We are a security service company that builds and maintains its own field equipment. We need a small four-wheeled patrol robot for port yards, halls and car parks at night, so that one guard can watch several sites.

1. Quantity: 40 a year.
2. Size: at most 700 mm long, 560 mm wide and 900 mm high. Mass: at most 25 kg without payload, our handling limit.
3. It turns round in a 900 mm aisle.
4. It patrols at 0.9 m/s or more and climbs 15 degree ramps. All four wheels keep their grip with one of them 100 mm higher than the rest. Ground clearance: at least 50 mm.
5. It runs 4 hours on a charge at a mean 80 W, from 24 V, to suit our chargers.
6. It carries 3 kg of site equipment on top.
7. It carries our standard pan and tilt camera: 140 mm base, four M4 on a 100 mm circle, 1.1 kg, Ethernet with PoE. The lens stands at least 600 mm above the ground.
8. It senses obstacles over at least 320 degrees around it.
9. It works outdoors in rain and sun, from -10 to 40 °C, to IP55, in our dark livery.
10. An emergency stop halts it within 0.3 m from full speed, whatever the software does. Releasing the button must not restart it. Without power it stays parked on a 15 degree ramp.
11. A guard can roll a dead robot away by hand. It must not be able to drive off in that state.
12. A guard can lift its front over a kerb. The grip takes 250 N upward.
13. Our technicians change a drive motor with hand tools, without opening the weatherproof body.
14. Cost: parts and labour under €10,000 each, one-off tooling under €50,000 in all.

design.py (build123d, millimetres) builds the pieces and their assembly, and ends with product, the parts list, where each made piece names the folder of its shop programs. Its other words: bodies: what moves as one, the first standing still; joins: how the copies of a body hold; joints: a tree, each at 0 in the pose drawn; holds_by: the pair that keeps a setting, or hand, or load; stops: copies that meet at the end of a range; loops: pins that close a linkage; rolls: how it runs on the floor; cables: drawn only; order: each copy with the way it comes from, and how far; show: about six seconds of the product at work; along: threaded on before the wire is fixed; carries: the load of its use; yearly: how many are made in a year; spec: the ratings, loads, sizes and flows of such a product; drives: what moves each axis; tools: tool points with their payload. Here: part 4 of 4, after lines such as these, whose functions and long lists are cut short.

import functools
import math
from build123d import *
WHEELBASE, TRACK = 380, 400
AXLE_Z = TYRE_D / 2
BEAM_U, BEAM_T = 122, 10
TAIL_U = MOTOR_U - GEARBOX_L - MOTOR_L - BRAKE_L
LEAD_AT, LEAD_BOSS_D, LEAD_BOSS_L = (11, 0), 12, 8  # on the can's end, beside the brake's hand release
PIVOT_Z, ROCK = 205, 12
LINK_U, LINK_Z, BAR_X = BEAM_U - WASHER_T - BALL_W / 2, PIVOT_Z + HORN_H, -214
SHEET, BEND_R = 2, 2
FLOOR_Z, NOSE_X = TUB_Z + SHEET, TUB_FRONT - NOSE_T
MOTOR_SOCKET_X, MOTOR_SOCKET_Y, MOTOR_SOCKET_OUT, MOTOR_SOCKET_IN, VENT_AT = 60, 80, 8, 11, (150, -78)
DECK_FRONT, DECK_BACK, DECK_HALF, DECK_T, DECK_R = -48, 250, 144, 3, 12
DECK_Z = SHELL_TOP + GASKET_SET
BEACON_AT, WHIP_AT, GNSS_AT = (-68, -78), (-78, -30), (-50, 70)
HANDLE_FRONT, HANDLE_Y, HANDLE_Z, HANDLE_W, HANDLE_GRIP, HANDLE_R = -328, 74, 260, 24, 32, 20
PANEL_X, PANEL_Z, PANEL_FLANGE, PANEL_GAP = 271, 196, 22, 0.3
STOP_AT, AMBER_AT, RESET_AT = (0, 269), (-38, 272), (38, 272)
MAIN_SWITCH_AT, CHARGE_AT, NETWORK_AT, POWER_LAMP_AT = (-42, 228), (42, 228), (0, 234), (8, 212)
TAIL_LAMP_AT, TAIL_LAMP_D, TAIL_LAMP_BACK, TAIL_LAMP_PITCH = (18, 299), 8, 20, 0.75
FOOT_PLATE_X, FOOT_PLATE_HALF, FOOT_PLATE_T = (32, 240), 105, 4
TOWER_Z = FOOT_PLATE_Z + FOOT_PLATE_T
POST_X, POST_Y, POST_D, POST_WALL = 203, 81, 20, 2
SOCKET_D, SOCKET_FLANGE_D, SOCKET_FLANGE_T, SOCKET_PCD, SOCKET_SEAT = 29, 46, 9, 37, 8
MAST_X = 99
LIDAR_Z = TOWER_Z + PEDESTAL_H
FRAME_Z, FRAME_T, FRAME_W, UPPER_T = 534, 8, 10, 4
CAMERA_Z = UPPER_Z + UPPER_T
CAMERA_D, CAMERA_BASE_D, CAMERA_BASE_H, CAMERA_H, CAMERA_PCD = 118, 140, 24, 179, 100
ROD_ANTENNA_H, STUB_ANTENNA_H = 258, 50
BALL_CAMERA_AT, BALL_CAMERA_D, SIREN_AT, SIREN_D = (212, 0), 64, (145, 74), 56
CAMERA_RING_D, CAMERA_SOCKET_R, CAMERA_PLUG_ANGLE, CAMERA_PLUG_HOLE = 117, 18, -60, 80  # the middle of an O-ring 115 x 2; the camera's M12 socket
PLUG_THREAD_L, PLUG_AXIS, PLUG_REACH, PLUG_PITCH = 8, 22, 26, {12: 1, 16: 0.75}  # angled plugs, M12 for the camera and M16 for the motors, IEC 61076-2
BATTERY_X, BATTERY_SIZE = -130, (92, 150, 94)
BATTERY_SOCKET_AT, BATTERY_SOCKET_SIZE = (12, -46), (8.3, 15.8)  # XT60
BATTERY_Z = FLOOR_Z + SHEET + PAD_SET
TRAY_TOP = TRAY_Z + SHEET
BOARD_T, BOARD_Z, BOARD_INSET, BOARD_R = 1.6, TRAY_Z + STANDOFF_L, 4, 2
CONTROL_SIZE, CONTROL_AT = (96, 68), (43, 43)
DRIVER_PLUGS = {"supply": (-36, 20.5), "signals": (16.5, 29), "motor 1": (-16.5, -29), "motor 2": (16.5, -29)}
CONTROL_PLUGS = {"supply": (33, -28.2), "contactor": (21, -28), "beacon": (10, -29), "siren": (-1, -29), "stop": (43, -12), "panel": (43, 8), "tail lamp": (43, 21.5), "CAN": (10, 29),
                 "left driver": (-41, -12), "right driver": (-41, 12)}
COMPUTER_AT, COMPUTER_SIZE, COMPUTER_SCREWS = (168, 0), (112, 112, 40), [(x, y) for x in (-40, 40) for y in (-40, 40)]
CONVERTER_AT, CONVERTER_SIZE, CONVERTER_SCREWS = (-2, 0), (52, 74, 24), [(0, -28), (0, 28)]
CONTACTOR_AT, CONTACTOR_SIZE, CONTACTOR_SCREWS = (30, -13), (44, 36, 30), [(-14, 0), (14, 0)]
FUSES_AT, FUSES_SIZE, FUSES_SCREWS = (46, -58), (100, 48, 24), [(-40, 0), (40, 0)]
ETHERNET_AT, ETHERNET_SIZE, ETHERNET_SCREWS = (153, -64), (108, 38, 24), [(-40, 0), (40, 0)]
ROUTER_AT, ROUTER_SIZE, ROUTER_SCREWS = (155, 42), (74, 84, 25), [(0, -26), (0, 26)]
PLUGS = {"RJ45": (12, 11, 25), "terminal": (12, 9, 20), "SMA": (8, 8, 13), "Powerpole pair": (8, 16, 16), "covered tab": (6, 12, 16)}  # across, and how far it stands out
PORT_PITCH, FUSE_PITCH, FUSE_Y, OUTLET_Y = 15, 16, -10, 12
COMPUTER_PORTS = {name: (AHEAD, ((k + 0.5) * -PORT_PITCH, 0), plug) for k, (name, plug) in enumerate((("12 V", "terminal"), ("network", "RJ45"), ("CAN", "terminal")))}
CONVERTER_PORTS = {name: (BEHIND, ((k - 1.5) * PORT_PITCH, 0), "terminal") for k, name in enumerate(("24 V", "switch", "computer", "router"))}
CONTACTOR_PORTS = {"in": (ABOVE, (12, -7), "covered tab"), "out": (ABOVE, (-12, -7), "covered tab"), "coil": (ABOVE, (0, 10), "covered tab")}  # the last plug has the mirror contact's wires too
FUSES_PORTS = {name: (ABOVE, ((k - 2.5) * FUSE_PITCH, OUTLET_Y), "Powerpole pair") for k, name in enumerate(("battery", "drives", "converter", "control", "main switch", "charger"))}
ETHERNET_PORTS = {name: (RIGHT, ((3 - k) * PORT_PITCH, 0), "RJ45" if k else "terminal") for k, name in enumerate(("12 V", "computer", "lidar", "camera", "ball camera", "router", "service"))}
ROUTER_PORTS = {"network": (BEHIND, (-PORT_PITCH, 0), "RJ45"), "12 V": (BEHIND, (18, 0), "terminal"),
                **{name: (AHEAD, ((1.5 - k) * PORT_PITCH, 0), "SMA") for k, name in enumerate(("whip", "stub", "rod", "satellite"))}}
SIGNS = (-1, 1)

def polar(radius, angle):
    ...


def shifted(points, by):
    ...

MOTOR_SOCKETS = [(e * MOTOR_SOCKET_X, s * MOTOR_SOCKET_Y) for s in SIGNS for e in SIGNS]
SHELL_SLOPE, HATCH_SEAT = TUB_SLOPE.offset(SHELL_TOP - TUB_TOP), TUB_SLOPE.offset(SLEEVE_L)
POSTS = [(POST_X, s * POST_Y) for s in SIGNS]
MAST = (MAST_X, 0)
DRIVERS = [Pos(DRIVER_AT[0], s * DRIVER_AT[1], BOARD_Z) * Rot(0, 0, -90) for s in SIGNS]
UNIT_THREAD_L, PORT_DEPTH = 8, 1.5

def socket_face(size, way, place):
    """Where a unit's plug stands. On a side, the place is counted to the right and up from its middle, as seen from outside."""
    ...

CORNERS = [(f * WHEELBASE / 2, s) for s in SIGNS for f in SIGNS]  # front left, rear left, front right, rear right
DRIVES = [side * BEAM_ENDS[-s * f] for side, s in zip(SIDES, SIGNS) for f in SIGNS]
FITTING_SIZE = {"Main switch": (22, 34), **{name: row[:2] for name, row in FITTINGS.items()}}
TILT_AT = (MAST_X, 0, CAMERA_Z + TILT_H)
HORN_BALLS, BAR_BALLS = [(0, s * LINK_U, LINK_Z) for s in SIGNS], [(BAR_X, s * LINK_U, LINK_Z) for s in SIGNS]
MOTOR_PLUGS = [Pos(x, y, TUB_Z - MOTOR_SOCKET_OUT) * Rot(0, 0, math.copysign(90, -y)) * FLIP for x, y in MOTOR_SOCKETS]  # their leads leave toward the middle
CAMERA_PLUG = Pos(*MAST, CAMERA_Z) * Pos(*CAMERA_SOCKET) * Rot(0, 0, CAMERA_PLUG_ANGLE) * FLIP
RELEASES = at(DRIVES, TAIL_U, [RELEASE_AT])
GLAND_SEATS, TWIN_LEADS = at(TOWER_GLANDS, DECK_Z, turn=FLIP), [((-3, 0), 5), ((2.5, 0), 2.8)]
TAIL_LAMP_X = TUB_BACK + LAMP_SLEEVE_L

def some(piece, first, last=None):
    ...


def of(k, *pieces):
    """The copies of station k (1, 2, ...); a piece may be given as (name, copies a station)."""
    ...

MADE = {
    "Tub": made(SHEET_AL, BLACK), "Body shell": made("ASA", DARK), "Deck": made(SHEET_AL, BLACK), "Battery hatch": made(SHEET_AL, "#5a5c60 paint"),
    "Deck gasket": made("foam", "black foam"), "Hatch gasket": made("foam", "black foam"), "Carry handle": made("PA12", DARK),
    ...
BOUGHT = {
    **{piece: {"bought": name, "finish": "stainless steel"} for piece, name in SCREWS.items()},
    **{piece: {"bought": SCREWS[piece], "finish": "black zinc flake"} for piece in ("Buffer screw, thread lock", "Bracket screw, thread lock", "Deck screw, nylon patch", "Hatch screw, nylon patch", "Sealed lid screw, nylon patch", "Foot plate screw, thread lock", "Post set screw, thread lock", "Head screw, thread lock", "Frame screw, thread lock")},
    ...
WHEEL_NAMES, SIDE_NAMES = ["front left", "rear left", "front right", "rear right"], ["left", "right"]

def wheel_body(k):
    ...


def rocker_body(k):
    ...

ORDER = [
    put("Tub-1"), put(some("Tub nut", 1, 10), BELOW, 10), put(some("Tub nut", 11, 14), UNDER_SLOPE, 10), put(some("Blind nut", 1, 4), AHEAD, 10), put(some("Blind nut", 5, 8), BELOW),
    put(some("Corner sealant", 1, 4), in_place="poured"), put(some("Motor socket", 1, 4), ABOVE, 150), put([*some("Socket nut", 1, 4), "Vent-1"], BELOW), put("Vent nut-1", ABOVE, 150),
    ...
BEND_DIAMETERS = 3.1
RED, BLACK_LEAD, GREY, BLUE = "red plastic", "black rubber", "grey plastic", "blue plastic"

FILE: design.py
BOARD_TOP, FLAT_LANE, COAX_LANE, SIGNAL_LANE, NETWORK_LANE, GLAND_LANE, POWER_LANE, HIGH_LANE, ROOF_LANE = BOARD_Z + BOARD_T, 250, 254, 261, 269, 275, 282, 288, 294  # heights at which leads run
SIDE_GAP, TAIL_GAP = 92, 232  # between the tray and the tub's walls, where the leads from the floor rise
LOOP_Y, SLACK_Z = 22, 225  # the motors' leads hang in a bow, which has slack at both of the rockers' stops; the hatch's in loops beside the battery
LOOP_LANES, INNER_LOOP, OUTER_LOOP = (300, 306, 312), (-12, 54), (-19, 90)  # the tower's leads lie in loops under the deck: heights; front and half width for the thick leads, and for the thin


def points_along(d, corners, body="chassis"):
    """Points and directions along straight runs that are joined by bends of three diameters."""
    corners, radius = [Vector(c) for c in corners], BEND_DIAMETERS * d
    ways = [(b - a).normalized() for a, b in zip(corners, corners[1:])]
    rows = [(corners[0], ways[0])]
    for corner, come, go in zip(corners[1:], ways, ways[1:]):
        half = math.radians(come.get_angle(go)) / 2
        rows += [(corner - come * radius * math.tan(half), come), (corner + (go - come).normalized() * radius * (1 / math.cos(half) - 1), (come + go).normalized()),
                 (corner + go * radius * math.tan(half), go)]
    rows.append((corners[-1], ways[-1]))
    return [[body, [round(v, 2) for v in p], [round(v, 4) for v in way]] for k, (p, way) in enumerate(rows) if k == 0 or (p - rows[k - 1][0]).length > 0.3]


def lead(d, finish, *corners):
    """A lead within the chassis. A corner may be given as {"x": ...}, {"y": ...} or {"z": ...}, which keep the rest of the corner before."""
    points = []
    for corner in corners:
        points.append([corner.get(name, v) for name, v in zip("xyz", points[-1])] if isinstance(corner, dict) else list(corner))
    return {"d": d, "finish": finish, "through": points_along(d, points)}

def port(where, size, floor, ports, name, pole=0):
    """Where the lead leaves a unit's plug; pole: to one side of its middle."""
    way, place, plug = ports[name]
    return tuple((Pos(*where, floor) * socket_face(size, way, place) * Pos(0, pole, PLUGS[plug][2])).position)


def into(point, lane):
    """Down from a lane into a plug."""
    return (*point[:2], lane), point


def facing(point, **back):
    """Straight into a plug, from the place given by one other coordinate."""
    return [back.get(name, v) for name, v in zip("xyz", point)], point


def down_into(point, lane, **back):
    """Down from a lane, and on into a plug that lies level."""
    corner, _ = facing(point, **back)
    return (*corner[:2], lane), corner, point


def behind(piece, where):
    return PANEL_X - FITTING_SIZE[piece][1], *where


def under_hatch(piece, where, z):
    tip = HATCH_SEAT.from_local_coords((*where, SHEET - FITTING_SIZE[piece][1]))
    return tuple(tip), tuple(tip - HATCH_SEAT.z_dir * (tip.Z - z))


def slack(x, y, z):
    """A loop that hangs beside the battery, so that the hatch can be lifted and its fittings unplugged."""
    return {"x": x, "y": y}, {"z": SLACK_Z}, {"x": -88}, {"z": z}


def service_loop(low, riser, lane, front, back_y, back_x):
    """From a gland down to a lane and up under the deck, forward, across and back. It hangs free, so it comes out with the deck."""
    return {"z": low}, (*riser, low), {"z": LOOP_LANES[lane]}, {"x": front}, {"y": back_y}, {"x": back_x}


def control_plug(name, pin=0):
    return CONTROL_AT[0] + CONTROL_PLUGS[name][0], CONTROL_AT[1] + CONTROL_PLUGS[name][1] + pin, BOARD_TOP


def driver_plug(k, name, pin=0):
    return tuple((DRIVERS[k] * Pos(DRIVER_PLUGS[name][0], DRIVER_PLUGS[name][1] + pin, BOARD_T)).position)


def plug_end(plug):
    return (plug * Pos(PLUG_REACH, 0, PLUG_AXIS)).position


def motor_leads(k):
    """From the motor's end to its plug under the floor, and from the socket there to the driver."""
    side, (x, y), d, inner_d = k // 2, MOTOR_SOCKETS[k], 7, 5.5
    boss, plug, bow = (DRIVES[k] * Pos(*LEAD_AT, TAIL_U - LEAD_BOSS_L)).position, plug_end(MOTOR_PLUGS[k]), math.copysign(LOOP_Y, y)
    way = points_along(d, [boss, (boss.X, bow, boss.Z), (plug.X, bow, plug.Z), plug])
    outside = {"d": d, "finish": BLACK_LEAD, "through": [[f"{SIDE_NAMES[side]} rocker", *row[1:]] for row in way[:4]] + way[4:]}
    return outside, lead(inner_d, BLACK_LEAD, (x, y, FLOOR_Z + MOTOR_SOCKET_IN), {"z": 193}, {"y": math.copysign(SIDE_GAP, y), "z": 212}, {"z": NETWORK_LANE},
                         *into(driver_plug(side, f"motor {2 - (k + side) % 2}"), NETWORK_LANE))


def past_camera_plug(distance, z):
    return *shifted([polar(distance, CAMERA_PLUG_ANGLE)], MAST)[0], z


switch = functools.partial(port, ETHERNET_AT, ETHERNET_SIZE, TRAY_TOP, ETHERNET_PORTS)
router = functools.partial(port, ROUTER_AT, ROUTER_SIZE, TRAY_TOP, ROUTER_PORTS)
fuse = functools.partial(port, FUSES_AT, FUSES_SIZE, TRAY_TOP, FUSES_PORTS)
contact = functools.partial(port, CONTACTOR_AT, CONTACTOR_SIZE, TRAY_TOP, CONTACTOR_PORTS)
converter = functools.partial(port, CONVERTER_AT, CONVERTER_SIZE, FLOOR_Z, CONVERTER_PORTS)
computer = functools.partial(port, COMPUTER_AT, COMPUTER_SIZE, FLOOR_Z, COMPUTER_PORTS)
PLUS, MINUS = -4, 4  # the poles of a Powerpole pair
BATTERY_PLUG_X, BATTERY_PLUG_Z, ANTENNA_FOOT = BATTERY_X + BATTERY_SOCKET_AT[0], BATTERY_Z + BATTERY_SIZE[2] - PORT_DEPTH, CAMERA_Z - FITTING_SIZE["Rod antenna"][1]
CAMERA_LEAD_AT, CAMERA_LEAD_Z = (POST_X + 3.3, 4.2 - POST_Y), FRAME_Z + FRAME_T / 2  # beside the antenna's lead in the left post
TWIN_CAMERA, TWIN_COAX = (tuple((GLAND_SEATS[2] * Pos(*place, -DECK_T - FOOT_PLATE_T - SOCKET_SEAT - 30)).position) for place, _ in TWIN_LEADS)
SWITCH_RISER, COAX_RISER, COAX_AISLE = -4.4, 96, ETHERNET_AT[0] - 1.5 * PORT_PITCH  # leads drop to the switch's plugs at this y, to the router's at this x, and pass between the former at this x

# Rails
#   24 V, battery (21 to 29.4 V) with its own 40 A fuse, by the 30 A fuse to the fuse block's first bus; the charging socket joins it by a 5 A fuse
#   24 V drives, 25 A fuse and contactor: two driver boards with a 15 A fuse each, 7.2 A rated and 11.6 A peak, on 2.5 mm2 wire and XT30 plugs
#   24 V switched, 10 A fuse and main switch, back to the fuse block's second bus
#   24 V control, 2 A fuse on that bus, 1.1 A: control board, lamps, beacon and siren; and through stop button and stop relay the contactor's coil, the brakes, and the drivers' logic and precharge.
#     Each board makes its own 5 V and 3.3 V
#   12 V, converter on the 7.5 A fuse of that bus, 8 A: computer 1.3 A, router 0.4 A, and the Ethernet switch 2.1 A
#   48 V, the switch's booster, 40 W: PoE to IEEE 802.3af on the data pairs, for the camera 0.25 A, the lidar 0.1 A and the ball camera 0.06 A
# Wheel motors, brushless, 3.6 A rated and 5.8 A peak: a three-phase bridge each, the left pair on driver board 1 and the right pair on driver board 2, by a cable of 3 x 1 + 7 x 0.14 mm2 that unplugs
#   under the floor; their Hall sensors come back in that cable. Shunts in two phases and a window comparator hold each motor to 5.8 A, driving, stalled or braking. The flat cables carry serial lines
# Brakes, 0.125 A each: plus from the stop relay by the flat cable, minus by a switch of their own on the driver board. They have no path from the bridges' rail, so a rolling motor can't hold them
#   open: their springs close them when the button is pressed, the main switch is off or ENABLE falls. No bridge runs unless all four draw current, which a brake that is released by hand doesn't
# Pan and tilt motors and their encoders: the camera's own drivers, by its Ethernet cable through the left post
# Lidar and ball camera: Ethernet through glands in the deck. Antennas: coaxial leads to the router, those of the tower through the posts. Inertial unit: on the control board
# Stop button: its two closed contacts lie on either side of the self-holding stop relay on the control board. Only the reset button pulls that in, through the contactor's mirror contact;
#   the drivers then charge through 500 ohms, and the contactor closes on a full rail
# Heat: there is no fan. Computer and converter give 20 of the 33 W in the tub straight to its floor, which is in the shade and the open air
# Red and black leads of 3.5 mm are single wires; every other lead has both poles in it. All plugs on the tray are open from above, and no two on the control board but the flat cables' are alike
# The hatch's leads have a loop of slack, so that it can be lifted and unplugged. The tower's have 550 mm or more below their glands: deck and tower are laid on the floor behind the robot, still plugged in
CABLES = [
    *[lead(3.5, colour, (BATTERY_PLUG_X, fuse("battery", pole)[1], BATTERY_PLUG_Z), {"z": 296}, {"x": -80}, {"x": -50, "z": POWER_LANE}, *into(fuse("battery", pole), POWER_LANE))
      for pole, colour in ((PLUS, RED), (MINUS, BLACK_LEAD))],
    *[lead(3.5, RED, behind("Main switch", (MAIN_SWITCH_AT[0] + pole, MAIN_SWITCH_AT[1])), {"x": 226}, {"z": HIGH_LANE}, *into(fuse("main switch", pole), HIGH_LANE)) for pole in (PLUS, MINUS)],
    lead(5, BLACK_LEAD, behind("Charge socket", CHARGE_AT), {"x": 230}, {"z": POWER_LANE}, {"x": 190, "y": -22}, {"x": 112, "y": fuse("charger")[1]}, *into(fuse("charger"), POWER_LANE)),
    lead(3.5, RED, fuse("drives", PLUS), {"z": POWER_LANE}, *into(contact("in"), POWER_LANE)),
    *[lead(3.5, RED, contact("out", 2 * s), {"z": HIGH_LANE}, *into(driver_plug(k, "supply", -2.5), HIGH_LANE)) for k, s in enumerate(SIGNS)],
    *[lead(3.5, BLACK_LEAD, fuse("drives", MINUS + 1.8 * s), {"z": POWER_LANE}, {"x": 0, "y": -30 + 3 * s}, *into(driver_plug(k, "supply", 2.5), POWER_LANE)) for k, s in enumerate(SIGNS)],
    lead(4, BLACK_LEAD, fuse("control"), {"z": POWER_LANE}, *into(control_plug("supply"), POWER_LANE)),
    lead(5, BLACK_LEAD, fuse("converter"), {"z": POWER_LANE}, {"y": -SIDE_GAP}, {"z": converter("24 V")[2]}, {"x": 60, "y": -55}, *facing(converter("24 V"), x=60)),
    lead(4, BLACK_LEAD, converter("switch"), {"x": 68}, {"y": -55}, {"x": 101, "y": -SIDE_GAP}, {"z": SIGNAL_LANE + 1}, *down_into(switch("12 V"), SIGNAL_LANE + 1, y=-12)),
    lead(4, BLACK_LEAD, converter("computer"), {"x": 54}, *facing(computer("12 V"), x=82)),
    lead(4, BLACK_LEAD, converter("router"), {"x": 57}, {"y": router("12 V")[1]}, {"x": TAIL_GAP}, *facing(router("12 V"), x=TAIL_GAP)),
    *[cable for k in range(4) for cable in motor_leads(k)],
    *[lead(1, GREY, control_plug(f"{side} driver"), {"z": FLAT_LANE}, *into(driver_plug(k, "signals"), FLAT_LANE)) for k, side in enumerate(SIDE_NAMES)],
    lead(4, GREY, computer("CAN"), {"x": 79.5}, {"y": SIDE_GAP}, {"z": SIGNAL_LANE - 3}, *into(control_plug("CAN"), SIGNAL_LANE - 3)),
    lead(3.8, GREY, contact("coil"), {"z": POWER_LANE}, *into(control_plug("contactor"), POWER_LANE)),
    lead(4, GREY, behind("Stop button", STOP_AT), {"x": 226}, (205, 12, SIGNAL_LANE), *into(control_plug("stop", -2), SIGNAL_LANE)),
    lead(3, GREY, behind("Amber lamp", AMBER_AT), {"x": 240}, (226, -24, HIGH_LANE), *into(control_plug("panel", -5), HIGH_LANE)),
    lead(3, GREY, behind("Power lamp", POWER_LAMP_AT), {"x": 230}, {"z": 245}, (205, 20, SIGNAL_LANE), (110, 44, SIGNAL_LANE), *into(control_plug("panel"), SIGNAL_LANE)),
    lead(3, GREY, behind("Reset button", RESET_AT), {"x": 240}, (222, 33, SIGNAL_LANE), *into(control_plug("panel", 5), SIGNAL_LANE)),
    lead(3, GREY, (TAIL_LAMP_X - TAIL_LAMP_BACK, *TAIL_LAMP_AT), {"x": 222}, {"x": 200, "z": ROOF_LANE}, *into(control_plug("tail lamp"), ROOF_LANE)),
    lead(3, GREY, (*SIREN_AT, TOWER_Z), *service_loop(POWER_LANE, (172, OUTER_LOOP[1]), 1, OUTER_LOOP[0], 70, 125), {"z": POWER_LANE}, {"x": 30}, *into(control_plug("siren"), POWER_LANE)),
    lead(3, GREY, *under_hatch("Beacon", BEACON_AT, 283), *slack(-150, -87, HIGH_LANE), {"x": -15}, {"x": 14, "z": ROOF_LANE}, *into(control_plug("beacon"), ROOF_LANE)),
    lead(5, BLUE, (*MAST, LIDAR_Z), *service_loop(GLAND_LANE, (MAST_X, -32), 2, *INNER_LOOP, 192), {"y": SWITCH_RISER}, *down_into(switch("lidar"), LOOP_LANES[2], y=SWITCH_RISER)),
    lead(5, BLUE, (*BALL_CAMERA_AT, TOWER_Z), *service_loop(GLAND_LANE - 1, (200, -INNER_LOOP[1]), 1, *INNER_LOOP, switch("ball camera")[0]), *down_into(switch("ball camera"), LOOP_LANES[1], y=SWITCH_RISER)),
    lead(5, BLUE, plug_end(CAMERA_PLUG), past_camera_plug(15, CAMERA_Z - PLUG_AXIS), past_camera_plug(33, CAMERA_LEAD_Z), past_camera_plug(88, CAMERA_LEAD_Z), (*CAMERA_LEAD_AT, CAMERA_LEAD_Z), {"z": 480},
         TWIN_CAMERA, *service_loop(NETWORK_LANE - 1, (178, -INNER_LOOP[1]), 0, *INNER_LOOP, switch("camera")[0]), *down_into(switch("camera"), LOOP_LANES[0], y=SWITCH_RISER)),
    lead(5, BLUE, computer("network"), {"x": 71}, {"y": SIDE_GAP}, {"z": NETWORK_LANE}, {"x": switch("computer")[0]}, *down_into(switch("computer"), NETWORK_LANE, y=SWITCH_RISER)),
    lead(5, BLUE, router("network"), {"x": TAIL_GAP + 0.6}, {"z": NETWORK_LANE}, {"x": switch("router")[0]}, *down_into(switch("router"), NETWORK_LANE, y=SWITCH_RISER)),
    lead(5, BLUE, behind("Network socket", NETWORK_AT), {"x": 240}, *facing(switch("service"), y=NETWORK_AT[0])),
    lead(2.8, BLACK_LEAD, *under_hatch("Satellite antenna", GNSS_AT, 288), *slack(-150, 84, GLAND_LANE + 1), {"x": COAX_RISER}, *down_into(router("satellite"), GLAND_LANE + 1, x=COAX_RISER)),
    lead(2.8, BLACK_LEAD, *under_hatch("Whip antenna", WHIP_AT, 286), *slack(-140, -82, HIGH_LANE), {"x": -25}, {"x": 0, "z": ROOF_LANE}, {"x": 10, "y": router("whip")[1]},
         *down_into(router("whip"), ROOF_LANE, x=COAX_RISER)),
    lead(2.8, BLACK_LEAD, (*POSTS[0], ANTENNA_FOOT), {"z": 480}, TWIN_COAX, *service_loop(POWER_LANE, (182, -OUTER_LOOP[1]), 0, OUTER_LOOP[0], 62, 115), {"z": COAX_LANE},
         *down_into(router("rod"), COAX_LANE, x=COAX_RISER)),
    lead(2.8, BLACK_LEAD, (*POSTS[1], ANTENNA_FOOT), *service_loop(POWER_LANE, (184, OUTER_LOOP[1]), 2, OUTER_LOOP[0], -66, COAX_AISLE), {"z": COAX_LANE}, {"y": router("stub")[1]},
         *down_into(router("stub"), COAX_LANE, x=COAX_RISER))]

product = {
    "name": "Four-wheeled security patrol robot",
    "yearly": 40,
    "pieces": {**{piece: {"folder": piece.lower().replace(" ", "_"), **row} for piece, row in MADE.items()}, **BOUGHT},
    "bodies": {
        "chassis": ["Tub-1"],
        **{f"{side} rocker": rocker_body(k) for k, side in enumerate(SIDE_NAMES, 1)},
        **{f"{name} wheel": wheel_body(k) for k, name in enumerate(WHEEL_NAMES, 1)},
        **{f"{name} release": of(k, "Brake release") for k, name in enumerate(WHEEL_NAMES, 1)},
        "cross bar": ["Cross bar-1", *some("Bar bush", 1, 2), *some("Rod end ball", 3, 4), *some("Link washer", 3, 4), *some("Link screw, thread lock", 1, 2)],
        **{f"{side} link": of(k, "Link rod", "Rod end", "Link nut") + of(k + 2, "Rod end", "Link nut") for k, side in enumerate(SIDE_NAMES, 1)},
        "camera housing": ["Camera housing-1"], "camera head": ["Camera head-1", "Camera window-1"]},
    "joins": [
        *[[nut, "Tub-1", "press"] for nut in some("Tub nut", 1, 14) + some("Blind nut", 1, 8)],
        *[[nut, "Roof rail-1", "press"] for nut in some("Rail nut", 1, 8)],
        *[[nut, "Control panel-1", "press"] for nut in some("Panel clinch nut", 1, 4)],
        *[[nut, "Deck-1", "press"] for nut in some("Deck nut", 1, 8)],
        *[[standoff, "Electronics tray-1", "press"] for standoff in some("Board standoff", 1, 12)],
        *[[dowel, "Lidar pedestal-1", "press"] for dowel in some("Lidar dowel", 1, 2)],
        *[[bush, "Cross bar-1", "press"] for bush in some("Bar bush", 1, 2)],
        *[[f"Rocker bush-{k + n}", f"Rocker hub-{k}", "press"] for k in (1, 2) for n in (0, 2)],
        *[[f"Post-{k}", f"{socket} socket-{k}", "glue"] for k in (1, 2) for socket in ("Foot", "Head")],  # retaining compound, beside the set screws
        *[[f"Bearing inner ring-{k + n}", f"Stub axle-{k}", "press"] for k in range(1, 5) for n in (0, 4)],
        *[[f"{piece}-{k}", f"Drive housing-{k}", "press"] for piece in ("Shaft seal", "Plate dowel") for k in range(1, 5)],
        *[[insert, f"Rim-{k}", "press"] for k in range(1, 5) for insert in of(k, ("Rim insert", 3))],
        *[[f"Tyre-{k}", f"Rim-{k}", "glue"] for k in range(1, 5)],  # the beads are bonded between the rim's lips
        ["Battery pad-1", "Battery tray-1", "glue"], *[[gasket, "Panel collar-1", "glue"] for gasket in some("Collar gasket", 1, 2)],  # self-adhesive
        *[[f"{half} rim gasket-1", "Body shell-1", "glue"] for half in ("Front", "Rear")],  # self-adhesive
        *[[spigot, "Carry handle-1", "glue"] for spigot in some("Handle spigot", 1, 2)],  # epoxy, against rattling; the washers bear the load
        *[[dab, "Tub-1", "glue"] for dab in some("Corner sealant", 1, 4)]],
    "joints": [
        # The ground holds the rockers. Lifted, the robot lets them swing freely between their buffers
        {"name": "left rocker", "type": "hinge", "on": "chassis", "moves": "left rocker", "at": [0, -BEAM_U, PIVOT_Z], "axis": [0, 1, 0], "range": [-ROCK, ROCK], "holds_by": "load"},
        # The links turn the right rocker 12 degrees the other way, to buffers of its own, and the cross bar 4; neither turns all round
        {"name": "right rocker", "type": "hinge", "on": "chassis", "moves": "right rocker", "at": [0, BEAM_U, PIVOT_Z], "axis": [0, 1, 0]},
        {"name": "cross bar", "type": "hinge", "on": "chassis", "moves": "cross bar", "at": [BAR_X, 0, LINK_Z], "axis": [0, 0, 1]},
        *[{"name": f"{side} link", "type": "ball", "on": "cross bar", "moves": f"{side} link", "at": list(ball), "axis": [0, 1, 0]} for side, ball in zip(SIDE_NAMES, BAR_BALLS)],
        *[{"name": f"{name} wheel", "type": "hinge", "on": f"{name.split()[1]} rocker", "moves": f"{name} wheel", "at": [x, s * TRACK / 2, AXLE_Z], "axis": [0, -1, 0]} for name, (x, s) in zip(WHEEL_NAMES, CORNERS)],
        *[{"name": f"{name} release", "type": "hinge", "on": f"{name.split()[1]} rocker", "moves": f"{name} release", "at": [round(v, 3) for v in RELEASES[k - 1].position], "axis": [0, 1, 0], "range": [0, 90],
           "holds_by": of(k, "Brake release", "Gearmotor")} for k, name in enumerate(WHEEL_NAMES, 1)],
        {"name": "pan", "type": "hinge", "on": "chassis", "moves": "camera housing", "at": [*MAST, CAMERA_Z + CAMERA_BASE_H], "axis": [0, 0, 1], "range": [-175, 175]},
        {"name": "tilt", "type": "hinge", "on": "camera housing", "moves": "camera head", "at": list(TILT_AT), "axis": [0, 1, 0], "range": [-15, 90]}],
    "loops": [{"between": [f"{side} link", f"{side} rocker"], "type": "ball", "at": list(ball), "axis": [0, 1, 0]} for side, ball in zip(SIDE_NAMES, HORN_BALLS)],
    "stops": [{"joint": "left rocker", "at": e * ROCK, "between": ["Side beam-1", f"Buffer-{k}"]} for k, e in enumerate(SIGNS, 1)],
    "drives": [
        # 0.134 N m x 50 x 0.75 is the rated torque: a 42 mm brushless motor gives that from 60 mm of length, and its stator passes its 11 W through can and gearbox to the housing and the beam.
        # The drivers limit the peak, at 5.8 A. A slope of 15 degrees asks 1.7 N m of each wheel. A turn on the spot on dry concrete asks 3.5,
        # and for some seconds 5.5 of the wheel that the rocker loads most. Each brake holds 5 N m; parked on that slope, all four tyres hold, at a grip of 0.27
        *[{"joint": f"{name} wheel", "by": of(k, "Gearmotor", "Gearmotor shaft"), "rated": 5, "peak": 8, "speed": 600, "brake": True} for k, name in enumerate(WHEEL_NAMES, 1)],
        {"joint": "pan", "by": ["Camera base-1", "Camera housing-1"], "rated": 0.6, "peak": 1.2, "speed": 60},
        {"joint": "tilt", "by": ["Camera housing-1", "Camera head-1"], "rated": 0.4, "peak": 0.8, "speed": 40}],
    "rolls": {"along": [-1, 0, 0], "wheels": [[f"{name} wheel", f"Tyre-{k}"] for k, name in enumerate(WHEEL_NAMES, 1)]},
    "tools": [{"on": "Deck-1", "at": [0, 0, DECK_Z + DECK_T], "payload_kg": 3}],
    "carries": [{"on": ["Deck-1"], "newtons": 30}],
    "cables": CABLES,
    "order": ORDER,  # leaves out the harness, which is laid and plugged as each unit goes in
    "show": [{"move": {"roll": 600, "pan": 70, "tilt": -10}, "seconds": 1.6}, {"move": {"pan": -120, "tilt": 50}, "seconds": 2}, {"move": {"pan": 0, "tilt": 0}, "seconds": 1.2},
             {"move": {"roll": 0}, "seconds": 1.6}],
    "spec": {"grams": 20000,
             "size": [None, 500, CAMERA_Z + ROD_ANTENNA_H], "volts": 24, "watts": 80, "run_hours": 4, "ip": 55, "use": "vehicle, outdoor",
             "loads": [{"on": "Carry handle-1", "newtons": 250, "way": [0, 0, 1], "at": [HANDLE_FRONT + HANDLE_GRIP / 2, 0, HANDLE_Z]}]}}
